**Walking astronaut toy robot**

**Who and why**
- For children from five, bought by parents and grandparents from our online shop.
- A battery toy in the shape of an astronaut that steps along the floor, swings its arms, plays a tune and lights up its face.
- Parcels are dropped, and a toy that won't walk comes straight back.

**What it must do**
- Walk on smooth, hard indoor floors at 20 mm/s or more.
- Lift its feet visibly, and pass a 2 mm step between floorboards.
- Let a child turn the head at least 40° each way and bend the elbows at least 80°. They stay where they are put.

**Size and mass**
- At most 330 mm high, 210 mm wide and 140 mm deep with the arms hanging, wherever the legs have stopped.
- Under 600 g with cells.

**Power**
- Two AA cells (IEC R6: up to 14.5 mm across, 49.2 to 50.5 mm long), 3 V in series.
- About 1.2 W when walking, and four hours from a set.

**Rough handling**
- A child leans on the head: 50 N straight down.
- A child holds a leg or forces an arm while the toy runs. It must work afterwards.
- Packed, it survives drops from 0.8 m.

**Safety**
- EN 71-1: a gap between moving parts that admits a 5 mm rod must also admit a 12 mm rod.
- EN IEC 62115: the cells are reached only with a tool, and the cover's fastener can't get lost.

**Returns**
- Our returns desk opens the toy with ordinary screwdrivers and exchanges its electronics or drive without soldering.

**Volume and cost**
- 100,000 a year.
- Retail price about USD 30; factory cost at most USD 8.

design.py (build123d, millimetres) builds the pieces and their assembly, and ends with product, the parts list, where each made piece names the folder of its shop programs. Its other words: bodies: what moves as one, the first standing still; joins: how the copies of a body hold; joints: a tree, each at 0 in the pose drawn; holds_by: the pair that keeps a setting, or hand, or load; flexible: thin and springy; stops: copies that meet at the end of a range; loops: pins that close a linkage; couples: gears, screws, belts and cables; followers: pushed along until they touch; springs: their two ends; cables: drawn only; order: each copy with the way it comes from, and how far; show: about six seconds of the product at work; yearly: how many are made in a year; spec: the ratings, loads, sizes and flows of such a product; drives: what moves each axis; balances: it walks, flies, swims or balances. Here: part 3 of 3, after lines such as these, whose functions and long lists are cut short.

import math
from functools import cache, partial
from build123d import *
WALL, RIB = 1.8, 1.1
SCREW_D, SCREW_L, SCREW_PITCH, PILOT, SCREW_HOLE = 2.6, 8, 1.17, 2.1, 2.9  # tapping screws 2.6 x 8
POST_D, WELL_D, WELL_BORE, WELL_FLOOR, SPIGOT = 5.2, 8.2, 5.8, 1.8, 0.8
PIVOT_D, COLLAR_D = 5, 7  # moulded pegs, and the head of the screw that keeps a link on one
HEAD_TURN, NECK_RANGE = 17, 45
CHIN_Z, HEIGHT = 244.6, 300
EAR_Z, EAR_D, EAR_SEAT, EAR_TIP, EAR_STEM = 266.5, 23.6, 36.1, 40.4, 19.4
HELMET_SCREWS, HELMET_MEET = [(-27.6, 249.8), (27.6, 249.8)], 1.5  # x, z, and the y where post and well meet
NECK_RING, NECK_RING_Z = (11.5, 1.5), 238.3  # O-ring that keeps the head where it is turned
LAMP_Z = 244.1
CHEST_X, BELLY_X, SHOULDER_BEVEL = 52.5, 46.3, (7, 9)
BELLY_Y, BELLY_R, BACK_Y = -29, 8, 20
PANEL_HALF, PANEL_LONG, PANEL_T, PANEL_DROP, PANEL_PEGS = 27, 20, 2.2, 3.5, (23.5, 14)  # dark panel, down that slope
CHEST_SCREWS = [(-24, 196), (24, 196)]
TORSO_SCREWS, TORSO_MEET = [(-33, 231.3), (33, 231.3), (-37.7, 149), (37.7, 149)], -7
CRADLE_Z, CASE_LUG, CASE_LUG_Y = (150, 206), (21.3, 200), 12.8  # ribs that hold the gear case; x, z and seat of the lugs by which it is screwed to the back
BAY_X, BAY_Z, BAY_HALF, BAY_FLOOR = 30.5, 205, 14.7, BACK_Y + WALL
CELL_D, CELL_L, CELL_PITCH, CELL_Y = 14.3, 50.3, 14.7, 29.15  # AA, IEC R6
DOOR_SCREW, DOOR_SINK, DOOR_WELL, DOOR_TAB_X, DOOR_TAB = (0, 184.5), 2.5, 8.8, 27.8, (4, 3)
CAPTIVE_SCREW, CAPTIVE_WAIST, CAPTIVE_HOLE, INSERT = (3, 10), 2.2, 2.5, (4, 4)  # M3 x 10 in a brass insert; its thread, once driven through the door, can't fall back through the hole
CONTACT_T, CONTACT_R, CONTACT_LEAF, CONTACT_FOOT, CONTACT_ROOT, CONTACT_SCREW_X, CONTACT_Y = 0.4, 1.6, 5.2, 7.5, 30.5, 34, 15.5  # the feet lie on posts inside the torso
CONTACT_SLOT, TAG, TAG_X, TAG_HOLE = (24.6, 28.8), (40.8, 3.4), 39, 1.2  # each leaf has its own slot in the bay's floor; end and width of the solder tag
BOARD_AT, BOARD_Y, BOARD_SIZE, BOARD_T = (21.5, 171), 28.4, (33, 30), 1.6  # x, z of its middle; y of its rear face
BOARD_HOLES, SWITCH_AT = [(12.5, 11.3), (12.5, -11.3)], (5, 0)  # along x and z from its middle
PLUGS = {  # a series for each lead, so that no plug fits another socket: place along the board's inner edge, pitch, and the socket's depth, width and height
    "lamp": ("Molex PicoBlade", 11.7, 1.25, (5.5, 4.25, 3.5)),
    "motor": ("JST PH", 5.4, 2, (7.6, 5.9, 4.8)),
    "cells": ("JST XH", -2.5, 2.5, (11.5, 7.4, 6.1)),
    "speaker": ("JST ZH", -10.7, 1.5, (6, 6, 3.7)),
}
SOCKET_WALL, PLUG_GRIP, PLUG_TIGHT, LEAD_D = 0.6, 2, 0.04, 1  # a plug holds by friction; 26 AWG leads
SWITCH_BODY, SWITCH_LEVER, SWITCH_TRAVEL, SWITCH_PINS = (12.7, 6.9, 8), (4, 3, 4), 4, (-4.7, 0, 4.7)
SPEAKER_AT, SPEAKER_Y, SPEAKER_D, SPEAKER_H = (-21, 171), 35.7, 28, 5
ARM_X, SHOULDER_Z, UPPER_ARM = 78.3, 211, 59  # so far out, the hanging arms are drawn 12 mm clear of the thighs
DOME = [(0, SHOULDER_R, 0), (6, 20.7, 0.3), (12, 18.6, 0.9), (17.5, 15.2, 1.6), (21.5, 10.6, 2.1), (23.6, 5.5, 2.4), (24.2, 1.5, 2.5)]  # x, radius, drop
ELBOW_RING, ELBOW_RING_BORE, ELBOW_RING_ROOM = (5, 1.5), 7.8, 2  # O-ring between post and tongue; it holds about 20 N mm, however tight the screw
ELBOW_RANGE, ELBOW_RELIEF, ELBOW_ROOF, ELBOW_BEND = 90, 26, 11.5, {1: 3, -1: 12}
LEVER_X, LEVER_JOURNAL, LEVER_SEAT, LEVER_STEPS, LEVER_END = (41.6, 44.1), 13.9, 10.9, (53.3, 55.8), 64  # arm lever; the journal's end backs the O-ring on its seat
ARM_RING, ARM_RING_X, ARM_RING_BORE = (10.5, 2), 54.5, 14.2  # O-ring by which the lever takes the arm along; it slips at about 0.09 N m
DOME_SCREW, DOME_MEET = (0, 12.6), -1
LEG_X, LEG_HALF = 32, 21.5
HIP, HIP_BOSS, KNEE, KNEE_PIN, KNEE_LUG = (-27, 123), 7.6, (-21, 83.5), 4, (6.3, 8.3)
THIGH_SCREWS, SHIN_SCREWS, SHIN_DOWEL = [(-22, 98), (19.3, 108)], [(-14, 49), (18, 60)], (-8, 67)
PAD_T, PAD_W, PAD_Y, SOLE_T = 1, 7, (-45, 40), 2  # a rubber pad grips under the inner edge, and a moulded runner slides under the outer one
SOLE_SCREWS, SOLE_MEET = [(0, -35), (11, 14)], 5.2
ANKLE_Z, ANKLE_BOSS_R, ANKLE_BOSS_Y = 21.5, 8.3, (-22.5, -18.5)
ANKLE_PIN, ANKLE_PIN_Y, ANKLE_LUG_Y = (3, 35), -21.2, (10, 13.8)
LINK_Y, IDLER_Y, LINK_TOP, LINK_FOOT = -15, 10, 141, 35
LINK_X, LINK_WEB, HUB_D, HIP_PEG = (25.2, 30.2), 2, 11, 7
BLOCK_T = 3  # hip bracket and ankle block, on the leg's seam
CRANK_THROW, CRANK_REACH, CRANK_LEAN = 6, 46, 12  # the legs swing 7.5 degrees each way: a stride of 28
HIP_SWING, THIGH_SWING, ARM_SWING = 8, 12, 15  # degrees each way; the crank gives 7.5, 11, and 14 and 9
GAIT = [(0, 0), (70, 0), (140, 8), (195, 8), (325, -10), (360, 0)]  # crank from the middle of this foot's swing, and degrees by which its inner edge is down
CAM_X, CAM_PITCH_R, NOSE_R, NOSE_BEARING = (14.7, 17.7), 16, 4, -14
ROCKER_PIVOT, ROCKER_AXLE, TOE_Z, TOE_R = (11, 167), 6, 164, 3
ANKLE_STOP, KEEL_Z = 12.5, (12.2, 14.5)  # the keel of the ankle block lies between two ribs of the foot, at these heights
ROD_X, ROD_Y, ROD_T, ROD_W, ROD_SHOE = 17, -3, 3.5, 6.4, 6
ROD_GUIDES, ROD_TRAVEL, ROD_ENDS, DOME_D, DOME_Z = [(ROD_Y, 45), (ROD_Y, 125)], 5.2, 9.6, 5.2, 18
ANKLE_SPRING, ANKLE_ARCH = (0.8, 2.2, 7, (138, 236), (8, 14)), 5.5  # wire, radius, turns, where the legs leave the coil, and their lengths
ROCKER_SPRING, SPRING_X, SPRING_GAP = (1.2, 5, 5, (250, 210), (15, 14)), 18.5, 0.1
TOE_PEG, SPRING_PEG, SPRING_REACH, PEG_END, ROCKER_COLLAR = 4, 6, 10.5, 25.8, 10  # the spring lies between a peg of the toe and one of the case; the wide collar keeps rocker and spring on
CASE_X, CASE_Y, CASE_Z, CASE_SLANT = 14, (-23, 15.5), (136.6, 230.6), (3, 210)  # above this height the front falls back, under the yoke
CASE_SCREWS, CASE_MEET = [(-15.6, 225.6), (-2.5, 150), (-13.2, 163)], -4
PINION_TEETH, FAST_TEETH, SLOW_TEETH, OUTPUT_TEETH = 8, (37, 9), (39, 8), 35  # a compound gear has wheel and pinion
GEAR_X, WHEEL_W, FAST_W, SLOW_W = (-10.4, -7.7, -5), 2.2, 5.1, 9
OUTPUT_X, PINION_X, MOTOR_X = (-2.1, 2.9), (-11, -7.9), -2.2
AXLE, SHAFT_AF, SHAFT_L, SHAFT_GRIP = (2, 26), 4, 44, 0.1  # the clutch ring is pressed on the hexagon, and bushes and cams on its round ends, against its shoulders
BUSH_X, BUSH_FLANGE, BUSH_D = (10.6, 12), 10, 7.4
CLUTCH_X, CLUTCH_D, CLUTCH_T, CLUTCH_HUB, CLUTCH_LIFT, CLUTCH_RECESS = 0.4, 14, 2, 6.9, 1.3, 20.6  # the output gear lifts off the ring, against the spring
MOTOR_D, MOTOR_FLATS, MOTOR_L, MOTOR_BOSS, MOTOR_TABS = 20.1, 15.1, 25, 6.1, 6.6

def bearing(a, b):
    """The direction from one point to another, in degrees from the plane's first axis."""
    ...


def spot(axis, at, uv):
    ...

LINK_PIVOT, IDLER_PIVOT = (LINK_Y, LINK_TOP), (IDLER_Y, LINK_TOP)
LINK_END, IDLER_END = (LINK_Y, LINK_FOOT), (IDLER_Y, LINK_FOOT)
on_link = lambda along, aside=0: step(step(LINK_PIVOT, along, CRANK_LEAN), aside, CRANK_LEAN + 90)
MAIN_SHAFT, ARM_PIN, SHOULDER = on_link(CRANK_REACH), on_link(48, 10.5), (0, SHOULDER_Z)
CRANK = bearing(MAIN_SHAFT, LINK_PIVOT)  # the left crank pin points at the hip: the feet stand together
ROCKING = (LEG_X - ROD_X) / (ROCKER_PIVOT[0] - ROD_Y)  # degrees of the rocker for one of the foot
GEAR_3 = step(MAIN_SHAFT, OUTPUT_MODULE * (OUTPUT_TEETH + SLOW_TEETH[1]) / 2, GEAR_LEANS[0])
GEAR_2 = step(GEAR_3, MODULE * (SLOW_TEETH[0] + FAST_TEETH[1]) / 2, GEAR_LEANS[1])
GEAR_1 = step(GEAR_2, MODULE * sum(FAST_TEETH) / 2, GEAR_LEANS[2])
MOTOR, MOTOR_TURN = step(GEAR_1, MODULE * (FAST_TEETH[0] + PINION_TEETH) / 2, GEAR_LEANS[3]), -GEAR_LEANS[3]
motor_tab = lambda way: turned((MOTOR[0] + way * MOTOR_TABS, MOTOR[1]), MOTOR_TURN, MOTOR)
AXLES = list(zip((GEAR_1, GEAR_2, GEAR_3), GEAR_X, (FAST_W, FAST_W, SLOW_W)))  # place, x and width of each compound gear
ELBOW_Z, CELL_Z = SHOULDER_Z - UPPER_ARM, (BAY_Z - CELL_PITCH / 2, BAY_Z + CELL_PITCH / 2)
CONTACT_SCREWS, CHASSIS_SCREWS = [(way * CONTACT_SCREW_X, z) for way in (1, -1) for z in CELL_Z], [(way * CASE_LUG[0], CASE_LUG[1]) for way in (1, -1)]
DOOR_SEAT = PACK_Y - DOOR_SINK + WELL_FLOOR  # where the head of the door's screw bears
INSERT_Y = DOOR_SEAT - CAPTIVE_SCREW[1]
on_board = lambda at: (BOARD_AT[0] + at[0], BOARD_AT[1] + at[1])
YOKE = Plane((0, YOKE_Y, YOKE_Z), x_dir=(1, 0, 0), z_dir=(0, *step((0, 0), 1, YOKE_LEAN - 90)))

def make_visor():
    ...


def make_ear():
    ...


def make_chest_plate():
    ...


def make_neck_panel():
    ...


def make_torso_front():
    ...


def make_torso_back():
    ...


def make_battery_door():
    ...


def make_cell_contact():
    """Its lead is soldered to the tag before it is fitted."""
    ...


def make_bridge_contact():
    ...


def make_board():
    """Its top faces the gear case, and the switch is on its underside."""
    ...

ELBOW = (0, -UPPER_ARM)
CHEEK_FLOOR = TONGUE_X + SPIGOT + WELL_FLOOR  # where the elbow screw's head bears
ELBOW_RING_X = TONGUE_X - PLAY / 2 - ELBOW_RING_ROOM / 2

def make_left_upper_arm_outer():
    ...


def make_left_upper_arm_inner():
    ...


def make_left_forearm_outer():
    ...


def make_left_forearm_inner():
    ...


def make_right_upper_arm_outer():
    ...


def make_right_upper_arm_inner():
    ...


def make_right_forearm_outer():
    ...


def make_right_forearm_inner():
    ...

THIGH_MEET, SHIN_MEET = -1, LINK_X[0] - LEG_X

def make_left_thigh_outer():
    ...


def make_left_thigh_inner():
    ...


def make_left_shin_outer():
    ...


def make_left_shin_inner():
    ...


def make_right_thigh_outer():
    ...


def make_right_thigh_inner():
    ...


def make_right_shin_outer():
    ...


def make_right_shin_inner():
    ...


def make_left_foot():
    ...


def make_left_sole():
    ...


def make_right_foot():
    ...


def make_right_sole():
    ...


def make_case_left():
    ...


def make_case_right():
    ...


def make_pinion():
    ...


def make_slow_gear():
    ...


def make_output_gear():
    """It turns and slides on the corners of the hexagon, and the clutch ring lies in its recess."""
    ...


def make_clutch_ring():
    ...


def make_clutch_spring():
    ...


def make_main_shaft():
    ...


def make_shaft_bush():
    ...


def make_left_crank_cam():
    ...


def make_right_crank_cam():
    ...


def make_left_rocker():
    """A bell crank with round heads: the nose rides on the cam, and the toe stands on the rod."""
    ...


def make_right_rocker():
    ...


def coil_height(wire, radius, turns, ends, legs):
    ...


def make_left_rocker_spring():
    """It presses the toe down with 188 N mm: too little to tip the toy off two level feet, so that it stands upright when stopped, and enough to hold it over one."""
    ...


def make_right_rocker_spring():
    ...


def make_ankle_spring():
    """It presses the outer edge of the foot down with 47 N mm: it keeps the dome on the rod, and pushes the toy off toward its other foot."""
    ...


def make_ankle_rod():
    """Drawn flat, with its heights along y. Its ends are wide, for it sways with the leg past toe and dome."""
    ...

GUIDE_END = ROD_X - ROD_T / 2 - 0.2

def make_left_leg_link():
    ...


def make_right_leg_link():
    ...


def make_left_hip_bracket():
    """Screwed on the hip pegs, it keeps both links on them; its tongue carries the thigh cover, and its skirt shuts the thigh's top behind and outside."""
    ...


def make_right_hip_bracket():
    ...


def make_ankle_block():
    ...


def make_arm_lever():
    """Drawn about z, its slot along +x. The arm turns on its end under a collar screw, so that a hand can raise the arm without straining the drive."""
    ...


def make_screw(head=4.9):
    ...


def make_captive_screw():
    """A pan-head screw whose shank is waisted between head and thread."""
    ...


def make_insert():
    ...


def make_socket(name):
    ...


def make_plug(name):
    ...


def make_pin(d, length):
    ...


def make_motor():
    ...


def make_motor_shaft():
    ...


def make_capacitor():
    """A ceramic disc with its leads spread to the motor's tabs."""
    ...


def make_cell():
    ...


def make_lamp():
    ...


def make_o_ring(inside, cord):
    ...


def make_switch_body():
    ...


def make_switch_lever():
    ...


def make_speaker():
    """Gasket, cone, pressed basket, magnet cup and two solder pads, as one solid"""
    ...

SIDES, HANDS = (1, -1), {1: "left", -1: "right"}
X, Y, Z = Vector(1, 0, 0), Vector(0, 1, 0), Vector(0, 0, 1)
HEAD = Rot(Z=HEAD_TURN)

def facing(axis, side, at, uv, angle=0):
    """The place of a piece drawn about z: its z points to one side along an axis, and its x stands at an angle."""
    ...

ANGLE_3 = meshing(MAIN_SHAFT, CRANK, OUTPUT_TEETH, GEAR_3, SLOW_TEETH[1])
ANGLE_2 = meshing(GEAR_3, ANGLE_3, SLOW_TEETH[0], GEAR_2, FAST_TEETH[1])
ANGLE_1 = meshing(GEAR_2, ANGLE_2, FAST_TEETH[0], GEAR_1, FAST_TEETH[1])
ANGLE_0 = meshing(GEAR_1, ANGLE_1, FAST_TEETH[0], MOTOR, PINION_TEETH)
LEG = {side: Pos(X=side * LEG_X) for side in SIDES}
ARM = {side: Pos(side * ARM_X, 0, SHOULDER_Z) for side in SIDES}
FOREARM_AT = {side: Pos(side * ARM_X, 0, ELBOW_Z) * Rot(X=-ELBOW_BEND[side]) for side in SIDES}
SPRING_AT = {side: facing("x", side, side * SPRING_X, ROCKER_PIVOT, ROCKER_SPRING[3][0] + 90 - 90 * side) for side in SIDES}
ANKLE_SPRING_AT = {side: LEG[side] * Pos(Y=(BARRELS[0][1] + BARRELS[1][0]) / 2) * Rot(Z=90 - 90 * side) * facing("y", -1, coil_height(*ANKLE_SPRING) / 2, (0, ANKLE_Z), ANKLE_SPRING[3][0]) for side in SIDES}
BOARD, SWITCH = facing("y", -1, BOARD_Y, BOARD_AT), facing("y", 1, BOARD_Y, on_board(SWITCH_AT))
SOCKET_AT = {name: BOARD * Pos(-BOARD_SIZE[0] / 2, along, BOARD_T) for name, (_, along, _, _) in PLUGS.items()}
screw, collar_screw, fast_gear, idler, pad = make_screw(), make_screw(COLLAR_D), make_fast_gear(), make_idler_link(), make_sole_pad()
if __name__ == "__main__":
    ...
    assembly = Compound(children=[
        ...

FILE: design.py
        HEAD * make_visor(),  # Visor-1
        *[HEAD * facing("x", side, side * EAR_SEAT, (0, EAR_Z)) * make_ear() for side in SIDES],  # Ear
        HEAD * Pos(Z=LAMP_Z) * make_lamp(),  # Lamp-1
        HEAD * Pos(Z=NECK_RING_Z) * make_o_ring(*NECK_RING),  # Neck ring-1
        *[HEAD * facing("y", 1, HELMET_MEET + WELL_FLOOR, at) * screw for at in HELMET_SCREWS],  # Helmet screw
        Location() * make_torso_front(),  # Torso front-1
        Location() * make_torso_back(),  # Torso back-1
        Location() * make_chest_plate(),  # Chest plate-1
        Location(YOKE) * Pos(Y=-PANEL_DROP) * make_neck_panel(),  # Neck panel-1
        Location() * make_battery_door(),  # Battery door-1
        *[facing("y", 1, TORSO_MEET + WELL_FLOOR, at) * screw for at in TORSO_SCREWS],  # Torso screw
        *[facing("y", 1, BELLY_Y + WALL, at) * screw for at in CHEST_SCREWS],  # Chest screw
        facing("y", 1, DOOR_SEAT, DOOR_SCREW) * make_captive_screw(),  # Door screw-1
        facing("y", -1, INSERT_Y, DOOR_SCREW) * make_insert(),  # Door insert-1
        *[facing("x", way, -way * CELL_L / 2, (CELL_Y, z)) * make_cell() for way, z in zip(SIDES, CELL_Z)],  # Cell
        *[Pos(Z=z) * make_cell_contact() for z in CELL_Z],  # Cell contact
        Pos(Z=BAY_Z) * Rot(Y=180) * make_bridge_contact(),  # Bridge contact-1
        *[facing("y", -1, CONTACT_Y - CONTACT_T, at) * screw for at in CONTACT_SCREWS],  # Contact screw
        BOARD * make_board(),  # Board-1
        SOCKET_AT["lamp"] * make_socket("lamp"),  # Lamp socket-1
        SOCKET_AT["lamp"] * make_plug("lamp"),  # Lamp plug-1
        SOCKET_AT["motor"] * make_socket("motor"),  # Motor socket-1
        SOCKET_AT["motor"] * make_plug("motor"),  # Motor plug-1
        SOCKET_AT["cells"] * make_socket("cells"),  # Cells socket-1
        SOCKET_AT["cells"] * make_plug("cells"),  # Cells plug-1
        SOCKET_AT["speaker"] * make_socket("speaker"),  # Speaker socket-1
        SOCKET_AT["speaker"] * make_plug("speaker"),  # Speaker plug-1
        *[facing("y", -1, BOARD_Y - BOARD_T, on_board(at)) * screw for at in BOARD_HOLES],  # Board screw
        SWITCH * make_switch_body(),  # Switch-1
        SWITCH * make_switch_lever(),  # Switch lever-1
        facing("y", 1, SPEAKER_Y, SPEAKER_AT) * make_speaker(),  # Speaker-1
        Location() * make_case_left(),  # Case left-1
        Location() * make_case_right(),  # Case right-1
        *[facing("x", -1, CASE_MEET - WELL_FLOOR, at) * screw for at in CASE_SCREWS],  # Case screw
        *[facing("y", -1, CASE_LUG_Y - WALL, at) * screw for at in CHASSIS_SCREWS],  # Chassis screw
        facing("x", -1, MOTOR_X, MOTOR, MOTOR_TURN) * make_motor(),  # Motor-1
        facing("x", -1, MOTOR_X, MOTOR) * make_motor_shaft(),  # Motor shaft-1
        facing("x", -1, MOTOR_X + MOTOR_L + 2.2, MOTOR, MOTOR_TURN + 180) * make_capacitor(),  # Motor capacitor-1
        facing("x", 1, PINION_X[0], MOTOR, ANGLE_0) * make_pinion(),  # Pinion-1
        *[facing("x", 1, -AXLE[1] / 2, at) * make_pin(*AXLE) for at, _, _ in AXLES],  # Gear axle
        facing("x", 1, GEAR_X[0], GEAR_1, ANGLE_1) * fast_gear,  # Fast gear-1
        facing("x", 1, GEAR_X[1], GEAR_2, ANGLE_2) * fast_gear,  # Fast gear-2
        facing("x", 1, GEAR_X[2], GEAR_3, ANGLE_3) * make_slow_gear(),  # Slow gear-1
        facing("x", -1, CLUTCH_X, MAIN_SHAFT, CRANK) * make_output_gear(),  # Output gear-1
        facing("x", -1, CLUTCH_X, MAIN_SHAFT, CRANK) * make_clutch_ring(),  # Clutch ring-1
        facing("x", 1, OUTPUT_X[1], MAIN_SHAFT) * make_clutch_spring(),  # Clutch spring-1
        facing("x", 1, 0, MAIN_SHAFT, CRANK) * make_main_shaft(),  # Main shaft-1
        *[facing("x", side, side * BUSH_X[0], MAIN_SHAFT, CRANK) * make_shaft_bush() for side in SIDES],  # Shaft bush
        facing("x", 1, CAM_X[0], MAIN_SHAFT, CRANK) * make_left_crank_cam(),  # Left crank cam-1
        facing("x", -1, -CAM_X[0], MAIN_SHAFT, CRANK) * make_right_crank_cam(),  # Right crank cam-1
        Location() * make_left_rocker(),  # Left rocker-1
        Location() * make_right_rocker(),  # Right rocker-1
        SPRING_AT[1] * make_left_rocker_spring(),  # Left rocker spring-1
        SPRING_AT[-1] * make_right_rocker_spring(),  # Right rocker spring-1
        *[facing("x", side, side * PEG_END, ROCKER_PIVOT) * make_screw(ROCKER_COLLAR) for side in SIDES],  # Rocker screw
        *[facing("x", 1, side * ROD_X, (ROD_Y, 0)) * make_ankle_rod() for side in SIDES],  # Ankle rod
        *[facing("x", -side, side * GUIDE_END, at) * collar_screw for side in SIDES for at in ROD_GUIDES],  # Rod screw
        Location() * make_left_leg_link(),  # Left leg link-1
        Location() * make_right_leg_link(),  # Right leg link-1
        *[Pos(Y=IDLER_Y) * Rot(Z=90 - 90 * side) * idler for side in SIDES],  # Idler link
        LEG[1] * make_left_hip_bracket(),  # Left hip bracket-1
        LEG[-1] * make_right_hip_bracket(),  # Right hip bracket-1
        *[facing("x", side, side * (LEG_X + 1), at) * screw for side in SIDES for at in (LINK_PIVOT, IDLER_PIVOT)],  # Hip screw

        *[LEG[side] * make_ankle_block() for side in SIDES],  # Ankle block
        *[facing("x", side, side * (LEG_X + BLOCK_T / 2 + 0.2), at) * collar_screw for side in SIDES for at in (LINK_END, IDLER_END)],  # Ankle screw
        LEG[1] * make_left_thigh_outer(),  # Left thigh outer-1
        LEG[1] * make_left_thigh_inner(),  # Left thigh inner-1
        LEG[-1] * make_right_thigh_outer(),  # Right thigh outer-1
        LEG[-1] * make_right_thigh_inner(),  # Right thigh inner-1
        *[LEG[side] * facing("x", -side, side * (THIGH_MEET - WELL_FLOOR), at) * screw for side in SIDES for at in THIGH_SCREWS],  # Thigh screw
        LEG[1] * make_left_shin_outer(),  # Left shin outer-1
        LEG[1] * make_left_shin_inner(),  # Left shin inner-1
        LEG[-1] * make_right_shin_outer(),  # Right shin outer-1
        LEG[-1] * make_right_shin_inner(),  # Right shin inner-1
        *[LEG[side] * facing("x", -side, side * (meet - WELL_FLOOR), at) * screw for side in SIDES for at, meet in zip(SHIN_SCREWS, (SHIN_MEET, THIGH_MEET))],  # Shin screw
        LEG[1] * make_left_foot(),  # Left foot-1
        LEG[-1] * make_right_foot(),  # Right foot-1
        LEG[1] * make_left_sole(),  # Left sole-1
        LEG[-1] * make_right_sole(),  # Right sole-1
        *[LEG[side] * facing("z", -1, SOLE_MEET - WELL_FLOOR, (side * x, y)) * screw for side in SIDES for x, y in SOLE_SCREWS],  # Sole screw
        *[LEG[side] * edge * pad for side, edge in zip(SIDES, (Pos(Z=PAD_T) * Rot(Y=180), Location()))],  # Sole pad
        *[LEG[side] * facing("y", 1, ANKLE_PIN_Y, (0, ANKLE_Z)) * make_pin(*ANKLE_PIN) for side in SIDES],  # Ankle pin
        *[ANKLE_SPRING_AT[side] * make_ankle_spring() for side in SIDES],  # Ankle spring
        *[facing("x", side, 0, SHOULDER, bearing(SHOULDER, ARM_PIN)) * make_arm_lever() for side in SIDES],  # Arm lever
        *[facing("x", side, side * ARM_RING_X, SHOULDER) * make_o_ring(*ARM_RING) for side in SIDES],  # Shoulder ring
        *[facing("x", side, side * LEVER_END, SHOULDER) * collar_screw for side in SIDES],  # Shoulder screw
        ARM[1] * make_left_upper_arm_outer(),  # Left upper arm outer-1
        ARM[1] * make_left_upper_arm_inner(),  # Left upper arm inner-1
        ARM[-1] * make_right_upper_arm_outer(),  # Right upper arm outer-1
        ARM[-1] * make_right_upper_arm_inner(),  # Right upper arm inner-1
        *[ARM[side] * facing("x", -side, side * (DOME_MEET - WELL_FLOOR), DOME_SCREW) * screw for side in SIDES],  # Dome screw
        *[ARM[side] * facing("x", -side, -side * CHEEK_FLOOR, ELBOW) * screw for side in SIDES],  # Elbow screw
        *[ARM[side] * facing("x", side, -side * ELBOW_RING_X, ELBOW) * make_o_ring(*ELBOW_RING) for side in SIDES],  # Elbow ring
        FOREARM_AT[1] * make_left_forearm_outer(),  # Left forearm outer-1
        FOREARM_AT[1] * make_left_forearm_inner(),  # Left forearm inner-1
        FOREARM_AT[-1] * make_right_forearm_outer(),  # Right forearm outer-1
        FOREARM_AT[-1] * make_right_forearm_inner(),  # Right forearm inner-1
    ])


def made(material, finish, *names):
    return {name: {"folder": name.lower().replace(" ", "_"), "material": material, "finish": finish} for name in names}


def handed(*names):
    return [f"{hand.title()} {name}" for name in names for hand in HANDS.values()]


def copies(name, count):
    return [f"{name}-{k + 1}" for k in range(count)]


def own(side, name, count=1):
    """One side's copies of a piece: a mirrored piece is named in small letters, and a shared one with a capital."""
    if name.islower():
        return [f"{HANDS[side].title()} {name}-1"]
    return copies(name, 2 * count)[count * (side < 0):][:count]


def one(side, name):
    return own(side, name)[0]


def put(what, way=None, travel=30):
    return {"put": [what] if isinstance(what, str) else what, **({"from": list(way), "travel": travel} if way else {})}


def hinge(name, on, moves, at, axis=X, **more):
    return {"name": name, "type": "hinge", "on": on, "moves": moves, "at": list(at), "axis": list(axis), **more}


def pin_in_slot(slotted, pinned, at, along):
    return {"between": [slotted, pinned], "type": "slot", "at": list(at), "axis": list(X), "along": list(along)}


def sprung(copy, place, sizes, first, second, hand=1):
    """A torsion spring, from the tip of its first leg on one body to that of its second on another."""
    _, radius, _, ends, legs = sizes
    tips = Pos(hand * radius, -legs[0]), Pos(Z=coil_height(*sizes)) * Rot(Z=hand * (ends[1] - ends[0])) * Pos(hand * radius, legs[1])
    return {"copy": copy, "from": [first, list((place * tips[0]).position)], "to": [second, list((place * tips[1]).position)]}


def side_of(side):
    """Bodies, joints and order of assembly of one leg and one arm."""
    hand, out, at = HANDS[side], X * side, lambda x, uv: spot("x", side * x, uv)
    leg, idler, ankle, foot, rocker, rod, thigh, lever, arm, forearm = (f"{hand} {name}" for name in ("leg", "idler", "ankle block", "foot", "rocker", "rod", "thigh", "lever", "arm", "forearm"))
    copy, bend, link = partial(one, side), ELBOW_BEND[side], sum(LINK_X) / 2
    slope = lambda a, b: (spot("x", 0, b) - spot("x", 0, a)).normalized()
    crank_pin, (front_screw, rear_screw) = on_link(CRANK_REACH - side * CRANK_THROW), own(side, "Ankle screw", 2)
    return {
        "bodies": {
            leg: [copy("leg link"), copy("shin outer"), copy("shin inner"), *own(side, "Shin screw", 2), *own(side, "Rod screw", 2), front_screw],
            idler: [copy("Idler link"), rear_screw],
            ankle: [copy("Ankle block"), copy("Ankle spring")],
            foot: [copy("foot"), copy("sole"), copy("Ankle pin"), *own(side, "Sole screw", 2), copy("Sole pad")],
            rocker: [copy("rocker")],
            rod: [copy("Ankle rod")],
            thigh: [copy("thigh outer"), copy("thigh inner"), *own(side, "Thigh screw", 2)],
            lever: [copy("Arm lever"), copy("Shoulder ring"), copy("Shoulder screw")],
            arm: [copy(name) for name in ("upper arm outer", "upper arm inner", "Dome screw", "Elbow screw", "Elbow ring")],
            forearm: [copy("forearm outer"), copy("forearm inner")],
        },
        "joins": [[copy("forearm outer"), copy("forearm inner"), "glue"], [copy("Ear"), "Helmet front-1", "glue"],  # to the front only, so that the helmet opens
                  [copy("Shaft bush"), "Main shaft-1", "press"], [copy("crank cam"), "Main shaft-1", "press"], [copy("Sole pad"), copy("sole"), "glue"]],
        "joints": [
            hinge(f"{hand} hip", "torso", leg, at(link, LINK_PIVOT), range=[-HIP_SWING, HIP_SWING]),
            hinge(f"{hand} idler", "torso", idler, at(link, IDLER_PIVOT), range=[-HIP_SWING, HIP_SWING]),
            hinge(f"{hand} thigh", "torso", thigh, at(LEG_X, HIP), range=[-THIGH_SWING, THIGH_SWING]),
            hinge(f"{hand} ankle pitch", leg, ankle, at(LEG_X, LINK_END), range=[-HIP_SWING, HIP_SWING]),
            hinge(f"{hand} ankle roll", ankle, foot, at(LEG_X, (LINK_Y, ANKLE_Z)), -Y * side, range=[-ANKLE_STOP, ANKLE_STOP]),
            hinge(f"{hand} rocker", "torso", rocker, at(ROD_X, ROCKER_PIVOT), range=[-ROCKING * ANKLE_STOP, ROCKING * (max(roll for _, roll in GAIT) + 1)]),
            {"name": f"{hand} rod", "type": "slide", "on": leg, "moves": rod, "at": list(at(ROD_X, ROD_GUIDES[0])), "axis": list(Z), "range": [-ROD_TRAVEL, ROD_TRAVEL]},
            hinge(f"{hand} shoulder", "torso", lever, at(CHEST_X, SHOULDER), range=[-ARM_SWING, ARM_SWING]),
            hinge(f"{hand} arm raise", lever, arm, at(ARM_RING_X, SHOULDER), -X, holds_by=[copy("Shoulder ring"), copy("upper arm inner")]),
            hinge(f"{hand} elbow", arm, forearm, at(ARM_X, (0, ELBOW_Z)), -X, range=[-bend, ELBOW_RANGE - bend], holds_by=[copy("Elbow ring"), copy("forearm inner")]),
        ],
        "stops": [{"joint": f"{hand} elbow", "at": end, "between": [copy("upper arm outer"), copy("forearm outer")]} for end in (-bend, ELBOW_RANGE - bend)],
        "loops": [
            pin_in_slot(leg, "crank", at(link, crank_pin), slope(LINK_PIVOT, MAIN_SHAFT)),
            {"between": [idler, ankle], "at": list(at(LEG_X, IDLER_END)), "axis": list(X)},
            pin_in_slot(leg, thigh, at(LEG_X + sum(KNEE_LUG) / 2, KNEE), Z),
            pin_in_slot(lever, leg, at(sum(LEVER_X) / 2, ARM_PIN), slope(SHOULDER, ARM_PIN)),
        ],
        # At rest on two level feet, the toy's weight holds the right rocker off its cam; lifted or walking, it follows the cam
        "followers": [{"joint": f"{hand} rocker", "between": [copy("rocker"), copy("crank cam")], "toward": 1},
                      {"joint": f"{hand} rod", "between": [copy("Ankle rod"), copy("rocker")], "toward": 1},
                      {"joint": f"{hand} ankle roll", "between": [copy("foot"), copy("Ankle rod")], "toward": -1}],
        "springs": [sprung(copy("rocker spring"), SPRING_AT[side], ROCKER_SPRING, rocker, "torso", side), sprung(copy("Ankle spring"), ANKLE_SPRING_AT[side], ANKLE_SPRING, ankle, foot)],
        "groups": [
            {"group": leg, "steps": [
                put(copy("leg link")), put(copy("Ankle rod"), -out), put(own(side, "Rod screw", 2), -out), put(copy("Ankle block"), out, 40),
                put(copy("foot"), -Z), put(copy("Ankle spring"), out, 40), put(copy("Ankle pin"), Y, 70), put(copy("sole"), -Z), put(own(side, "Sole screw", 2), -Z), put(copy("Sole pad"), -Z),
                put(copy("Idler link"), -out, 40), put([front_screw, rear_screw], out, 40),
                put(copy("shin outer"), out, 40), put(copy("shin inner"), -out, 40), put(own(side, "Shin screw", 2), -out, 40),
                put(copy("hip bracket"), out, 50), put(copy("thigh outer"), out, 40), put(copy("thigh inner"), -out, 40), put(own(side, "Thigh screw", 2), -out, 40)]},
            {"group": forearm, "steps": [put(copy("forearm outer")), put(copy("forearm inner"), -out)]},
            {"group": lever, "steps": [put(copy("Arm lever")), put(copy("Shoulder ring"), out), put(copy("upper arm inner"), out), put(copy("Shoulder screw"), out)]},
            {"group": arm, "steps": [put(copy("upper arm outer")), put(f"@{forearm}", -out), put(copy("Elbow ring"), -out), put(f"@{lever}", -out), put(copy("Elbow screw"), -out), put(copy("Dome screw"), -out, 45)]},
        ],
        "order": [put(copy("rocker"), out, 45), put(copy("rocker spring"), out, 45), put(copy("Rocker screw"), out, 45), put(f"@{leg}", out, 70), put(own(side, "Hip screw", 2), out, 50), put(f"@{arm}", out)],
    }


def leads(way):
    """The plus (way = 1) or minus lead of cells, motor, lamp and speaker, from its terminal to its plug. They run down behind the gear case, clear of the links;
    the motor's have a spare loop in the pack, so that they can be plugged in before the gear case is lowered."""
    apart, behind = way * 0.7, (CASE_Y[1] + BACK_Y) / 2
    plug = lambda name: [((SOCKET_AT[name] * Pos(-PLUG_GRIP - out, way * PLUGS[name][2] / 2, PLUGS[name][3][2] / 2)).position, X) for out in (2, 0)]
    tag_z, tab, lamp = CELL_Z[way < 0], motor_tab(way), (HEAD * Pos(way * 1.25, 0, LAMP_Z - 4)).position
    ways = {
        "cells": [((TAG_X, CONTACT_Y, tag_z), Y), ((TAG_X - 0.3, 20.5 - apart, tag_z - 5), -Z), ((32, behind + 0.8, 187 + apart), -X), ((8, behind + 0.8, 187 + apart), -X), ((-6 - apart, 21, 176), -Z)],
        "motor": [((MOTOR_X + MOTOR_L + 3, *tab), X + Z), ((27.5 - apart, 2 - 4 * (way < 0), 222 + 4 * (way > 0)), Y), ((27 - apart, 11, 224 + apart), Y), ((14, behind - 0.6, 222 + apart), -X), ((4 - apart, behind, 212), -Z),
                  ((4 - apart, behind + 1.3, 195), -Z), ((1.5 - apart, 19, 178), -Z), ((-5, 20, 156 + apart), -X), ((-13 + apart, 23, 166), Z)],
        "lamp": [(lamp, -Z), ((apart, 5, CASE_Z[1] + 1.5), Y), ((apart - 2, 12, CASE_Z[1] + 1.5), Y), ((apart - 4, behind, 225), -Z), ((apart - 6, behind + 1.3, 192), -Z)],
        "speaker": [((SPEAKER_AT[0] + 9, SPEAKER_Y - 3.9, SPEAKER_AT[1] + 2 * apart), X - Y), ((-6 + apart, 27, 166), X * 0.4 - Z)],
    }
    return [{"d": LEAD_D, "finish": "red plastic" if way > 0 else "black plastic",
             "through": [["head" if name == "lamp" and not k else "torso", list(point), list(heading.normalized())] for k, (point, heading) in enumerate(points + plug(name))]} for name, points in ways.items()]


GREY, LIMBS = "#85878c plastic", [side_of(side) for side in SIDES]
both = lambda key: LIMBS[0][key] + LIMBS[1][key]
socket_of, plug_of = lambda name: f"{name.title()} socket-1", lambda name: f"{name.title()} plug-1"
BEHIND, EARWARD = Y.rotate(Axis.Z, HEAD_TURN), X.rotate(Axis.Z, HEAD_TURN)
COLLAR_SCREW = {"material": "steel", "finish": "zinc steel", "threads": [{"male": True, "d": SCREW_D, "pitch": -SCREW_PITCH, "from": [0, 0, 0], "to": [0, 0, -SCREW_L]}]}
MOTOR_UNIT, SWITCH_UNIT = "small brushed DC motor 130, 3 V, 12000 rpm", "slide switch SPDT, 12.7 x 6.9, 4 mm travel, lever 4"
TRAIN = [("third gear", "crank", GEAR_3, -OUTPUT_TEETH / SLOW_TEETH[1], "Slow gear-1", "Output gear-1"), ("second gear", "third gear", GEAR_2, -SLOW_TEETH[0] / FAST_TEETH[1], "Fast gear-2", "Slow gear-1"),
         ("first gear", "second gear", GEAR_1, -FAST_TEETH[0] / FAST_TEETH[1], "Fast gear-1", "Fast gear-2"), ("rotor", "first gear", MOTOR, -FAST_TEETH[0] / PINION_TEETH, "Pinion-1", "Fast gear-1")]

product = {
    "name": "Walking astronaut toy robot",
    "yearly": 100000,
    "pieces": {
        **made("ABS", GREY, "Helmet front", "Helmet back", "Ear", "Chest plate", "Torso back", "Battery door",
               *handed("hip bracket", "upper arm outer", "upper arm inner", "forearm outer", "forearm inner", "thigh outer", "thigh inner", "shin outer", "shin inner", "foot", "sole")),
        **made("ABS", "black plastic", "Torso front", "Case left", "Case right", "Idler link", *handed("leg link")),
        **made("PC", "#c3c9da plastic", "Visor"),
        **made("PC", "#14121a plastic", "Neck panel"),
        **made("acetal (POM)", "white plastic", "Fast gear", "Output gear", "Shaft bush", "Left crank cam", "Ankle rod"),
        **made("acetal (POM)", "dark grey plastic", "Right crank cam", "Ankle block", "Arm lever"),
        **made("PA6", "#ece6d2 plastic", "Pinion", "Slow gear", "Clutch ring", *handed("rocker")),
        **made("free-cutting steel 11SMnPb30", "steel", "Main shaft"),
        **made("spring steel", "steel", "Clutch spring", "Ankle spring", *handed("rocker spring")),
        **{name: {**piece, "flexible": True} for name, piece in made("spring steel", "nickel", "Cell contact", "Bridge contact").items()},
        **made("rubber", "black rubber", "Sole pad"),
        **made("FR4", "green", "Board"),
        **{f"{name} screw": {"bought": f"TAPPING {SCREW_D}x{SCREW_L}"} for name in "Helmet Torso Chest Chassis Contact Board Case Hip Thigh Shin Sole Dome Elbow".split()},
        **{f"{name} screw": {"bought": f"collar-head tapping screw 2.6 x 8, collar {collar}", "grams": grams, **COLLAR_SCREW}
           for name, collar, grams in (("Rocker", ROCKER_COLLAR, 0.9), ("Rod", COLLAR_D, 0.6), ("Ankle", COLLAR_D, 0.6), ("Shoulder", COLLAR_D, 0.6))},
        "Door screw": {"bought": "captive pan-head screw M3 x 10, waisted, thread 4 long", "material": "steel", "finish": "zinc steel", "grams": 0.75,
                       "threads": [{"male": True, "d": CAPTIVE_SCREW[0], "pitch": 0.5, "from": [0, 0, INSERT[1] - CAPTIVE_SCREW[1]], "to": [0, 0, -CAPTIVE_SCREW[1]]}]},
        "Door insert": {"bought": f"INSERT M{CAPTIVE_SCREW[0]}x{INSERT[1]}"},
        **{f"{name.title()} {part}": {"bought": f"{series} {part}, 2 pins at {pitch} mm", "material": "PA6", "finish": "white plastic", "grams": round(math.prod(size) / 2000, 2)}
           for name, (series, _, pitch, size) in PLUGS.items() for part in ("socket", "plug")},
        **{name: {"bought": "ISO2338 %dx%d" % size} for name, size in (("Gear axle", AXLE), ("Ankle pin", ANKLE_PIN))},
        "Motor": {"bought": MOTOR_UNIT, "material": "steel", "finish": "zinc steel", "grams": 16.6},
        "Motor shaft": {"bought": MOTOR_UNIT, "material": "steel", "finish": "steel", "grams": 0.27},
        "Motor capacitor": {"bought": "ceramic disc capacitor 100 nF 50 V", "material": "ceramic", "finish": "#c9782b plastic", "grams": 0.15},
        "Switch": {"bought": SWITCH_UNIT, "material": "steel", "finish": "zinc steel", "grams": 1.54},
        "Switch lever": {"bought": SWITCH_UNIT, "material": "acetal (POM)", "finish": "black plastic", "grams": 0.3},
        "Speaker": {"bought": "toy speaker with film cone, 28 mm, 8 ohm 0.5 W", "material": "steel", "finish": "zinc steel", "grams": 5.5},
        "Cell": {"bought": "CELL AA"},
        "Lamp": {"bought": "LED 5"},
        "Neck ring": {"bought": "ORING %sx%s" % NECK_RING},
        "Shoulder ring": {"bought": "ORING %sx%s" % ARM_RING},
        "Elbow ring": {"bought": "ORING %sx%s" % ELBOW_RING},
    },
    "bodies": {
        "torso": ["Torso back-1", "Torso front-1", "Case left-1", "Case right-1"],
        "head": ["Helmet front-1", "Helmet back-1", "Visor-1", "Lamp-1", "Neck ring-1", *copies("Ear", 2), *copies("Helmet screw", 2)],
        "crank": ["Main shaft-1", "Output gear-1", "Clutch ring-1", "Clutch spring-1", *copies("Shaft bush", 2), "Left crank cam-1", "Right crank cam-1"],  # the output gear turns and lifts on the shaft when the clutch slips
        **{body: [gear] + ["Motor shaft-1"] * (body == "rotor") for body, _, _, _, gear, _ in TRAIN},
        "switch lever": ["Switch lever-1"],
        **LIMBS[0]["bodies"], **LIMBS[1]["bodies"],
    },
    "joins": [["Visor-1", "Helmet front-1", "glue"], ["Neck panel-1", "Torso front-1", "glue"], ["Speaker-1", "Torso back-1", "glue"], ["Switch-1", "Board-1", "solder"],
              ["Motor capacitor-1", "Motor-1", "solder"], ["Pinion-1", "Motor shaft-1", "press"], ["Clutch ring-1", "Main shaft-1", "press"], ["Door insert-1", "Torso back-1", "press"],
              *[[socket_of(name), "Board-1", "solder"] for name in PLUGS], *[[plug_of(name), socket_of(name), "press"] for name in PLUGS], *both("joins")],
    "joints": [
        hinge("crank", "torso", "crank", spot("x", 0, MAIN_SHAFT)),
        *[hinge(body, "torso", body, spot("x", GEAR_X[1], at)) for body, _, at, _, _, _ in TRAIN],
        hinge("neck", "torso", "head", Z * NECK_RING_Z, Z, range=[-NECK_RANGE - HEAD_TURN, NECK_RANGE - HEAD_TURN], holds_by=["Neck ring-1", "Torso back-1"]),
        {"name": "switch", "type": "slide", "on": "torso", "moves": "switch lever", "at": list(SWITCH.position), "axis": list(X), "range": [0, SWITCH_TRAVEL], "holds_by": ["Switch-1", "Switch lever-1"]},
        *both("joints"),
    ],
    "stops": [*[{"joint": "neck", "at": way * NECK_RANGE - HEAD_TURN, "between": ["Helmet back-1", "Torso back-1"]} for way in SIDES], *both("stops")],
    "loops": both("loops"),
    "couples": [{"follows": body, "drive": drive, "ratio": ratio, "between": [gear, other]} for body, drive, _, ratio, gear, other in TRAIN],
    "followers": both("followers"),
    "springs": both("springs"),
    "drives": [{"joint": "crank", "by": ["Motor-1", "Motor shaft-1"], "rated": 0.164, "peak": 0.33, "speed": 176}],  # 0.7 mN m rated at the motor and 65 % through the gears; 10600 rpm when walking; the clutch limits the peak
    "balances": True,  # it walks, and stands at any angle of the crank without power
    # One rail: 3 V from two AA cells in series, 0.4 A when walking, through J1, the 0.75 A resettable fuse and the slide switch, which is the only stop.
    # Motor (0.25 A, 0.9 A as the clutch slips, 2.1 A stalled): J2, with a diode on the board and 100 nF on its tabs. Lamp (amber, 15 mA): J3, through 68 ohm.
    # Speaker (0.1 A): J4, from the melody chip by a transistor. There is no sensor, encoder or brake, and no lead enters a limb.
    "cables": [lead for way in SIDES for lead in leads(way)],
    "order": [  # the back shell lies on the bench and takes everything; each plug goes in while its socket is in full view
        {"group": "motor", "steps": [put(["Motor-1", "Motor shaft-1"]), put("Pinion-1", -X, 10)]},
        {"group": "main shaft", "steps": [put("Main shaft-1"), put("Clutch ring-1", -X), put("Shaft bush-2", -X, 15), put("Output gear-1", X, 40), put("Clutch spring-1", X), put("Shaft bush-1", X, 15)]},
        *both("groups"),
        {"group": "chassis", "steps": [put("Case right-1"), put(copies("Gear axle", 3), X), put("Fast gear-1", X), put("Fast gear-2", X), put("Slow gear-1", X), put("@motor", X), put("@main shaft", X, 50),
                                       put("Case left-1", X), put(copies("Case screw", 3), -X, 50), put("Motor capacitor-1", X), put("Left crank cam-1", X, 40), put("Right crank cam-1", -X, 40), *both("order")]},
        {"group": "board", "steps": [put("Board-1"), put([socket_of(name) for name in PLUGS], -Y, 10), put(["Switch-1", "Switch lever-1"], Y, 10)]},
        {"group": "head", "steps": [put("Helmet front-1"), put("Visor-1", BEHIND, 45), put("Lamp-1", BEHIND), put("Helmet back-1", BEHIND), put(copies("Helmet screw", 2), BEHIND, 45),
                                    put("Ear-1", EARWARD, 15), put("Ear-2", -EARWARD, 15), put("Neck ring-1", -Z, 10)]},
        {"group": "front", "steps": [put("Torso front-1"), put("Neck panel-1", -Y), put("Chest plate-1", -Y, 40), put(copies("Chest screw", 2), Y, 45)]},
        put("Torso back-1"), put("Door insert-1", -Y, 50), put("Speaker-1", -Y, 50), put("@board", -Y, 55), put(copies("Board screw", 2), -Y, 50),
        put([*copies("Cell contact", 2), "Bridge contact-1"], -Y, 50), put(copies("Contact screw", 4), -Y, 40), put("@head", -Y, 60),
        {"put": [plug_of(name) for name in PLUGS], "path": [list(-X * 8), list(-Y * 40)]},
        put("@chassis", -Y, 90), put(copies("Chassis screw", 2), -Y, 70), put("@front", -Y, 60), put(copies("Torso screw", 4), Y, 60), put("Cell-1", Y), put("Cell-2", Y),
        {"put": ["Battery door-1"], "path": [list(-Z * (DOOR_TAB[1] + 0.2)), list(Y * 20)]}, put("Door screw-1", Y),
    ],
    "show": [{"move": {"neck": -HEAD_TURN, "left elbow": 60, "right elbow": 50}, "seconds": 0.8}, {"move": {"switch": SWITCH_TRAVEL}, "seconds": 0.2}, {"light": True, "seconds": 0.2},
             {"move": {"crank": 720}, "seconds": 4.1, "steady": True},
             {"move": {"switch": 0}, "seconds": 0.2}, {"move": {"neck": -NECK_RANGE, "right arm raise": 110}, "seconds": 0.9}],
    "spec": {"size": [2 * (ARM_X + DOME[-1][0]), None, HEIGHT], "grams": 600, "volts": 3, "watts": 1.2, "run_hours": 4,
             "loads": [{"on": "Helmet back-1", "newtons": 50, "way": list(-Z), "at": [0, 2, HEIGHT]}]},  # a child leans on it
}
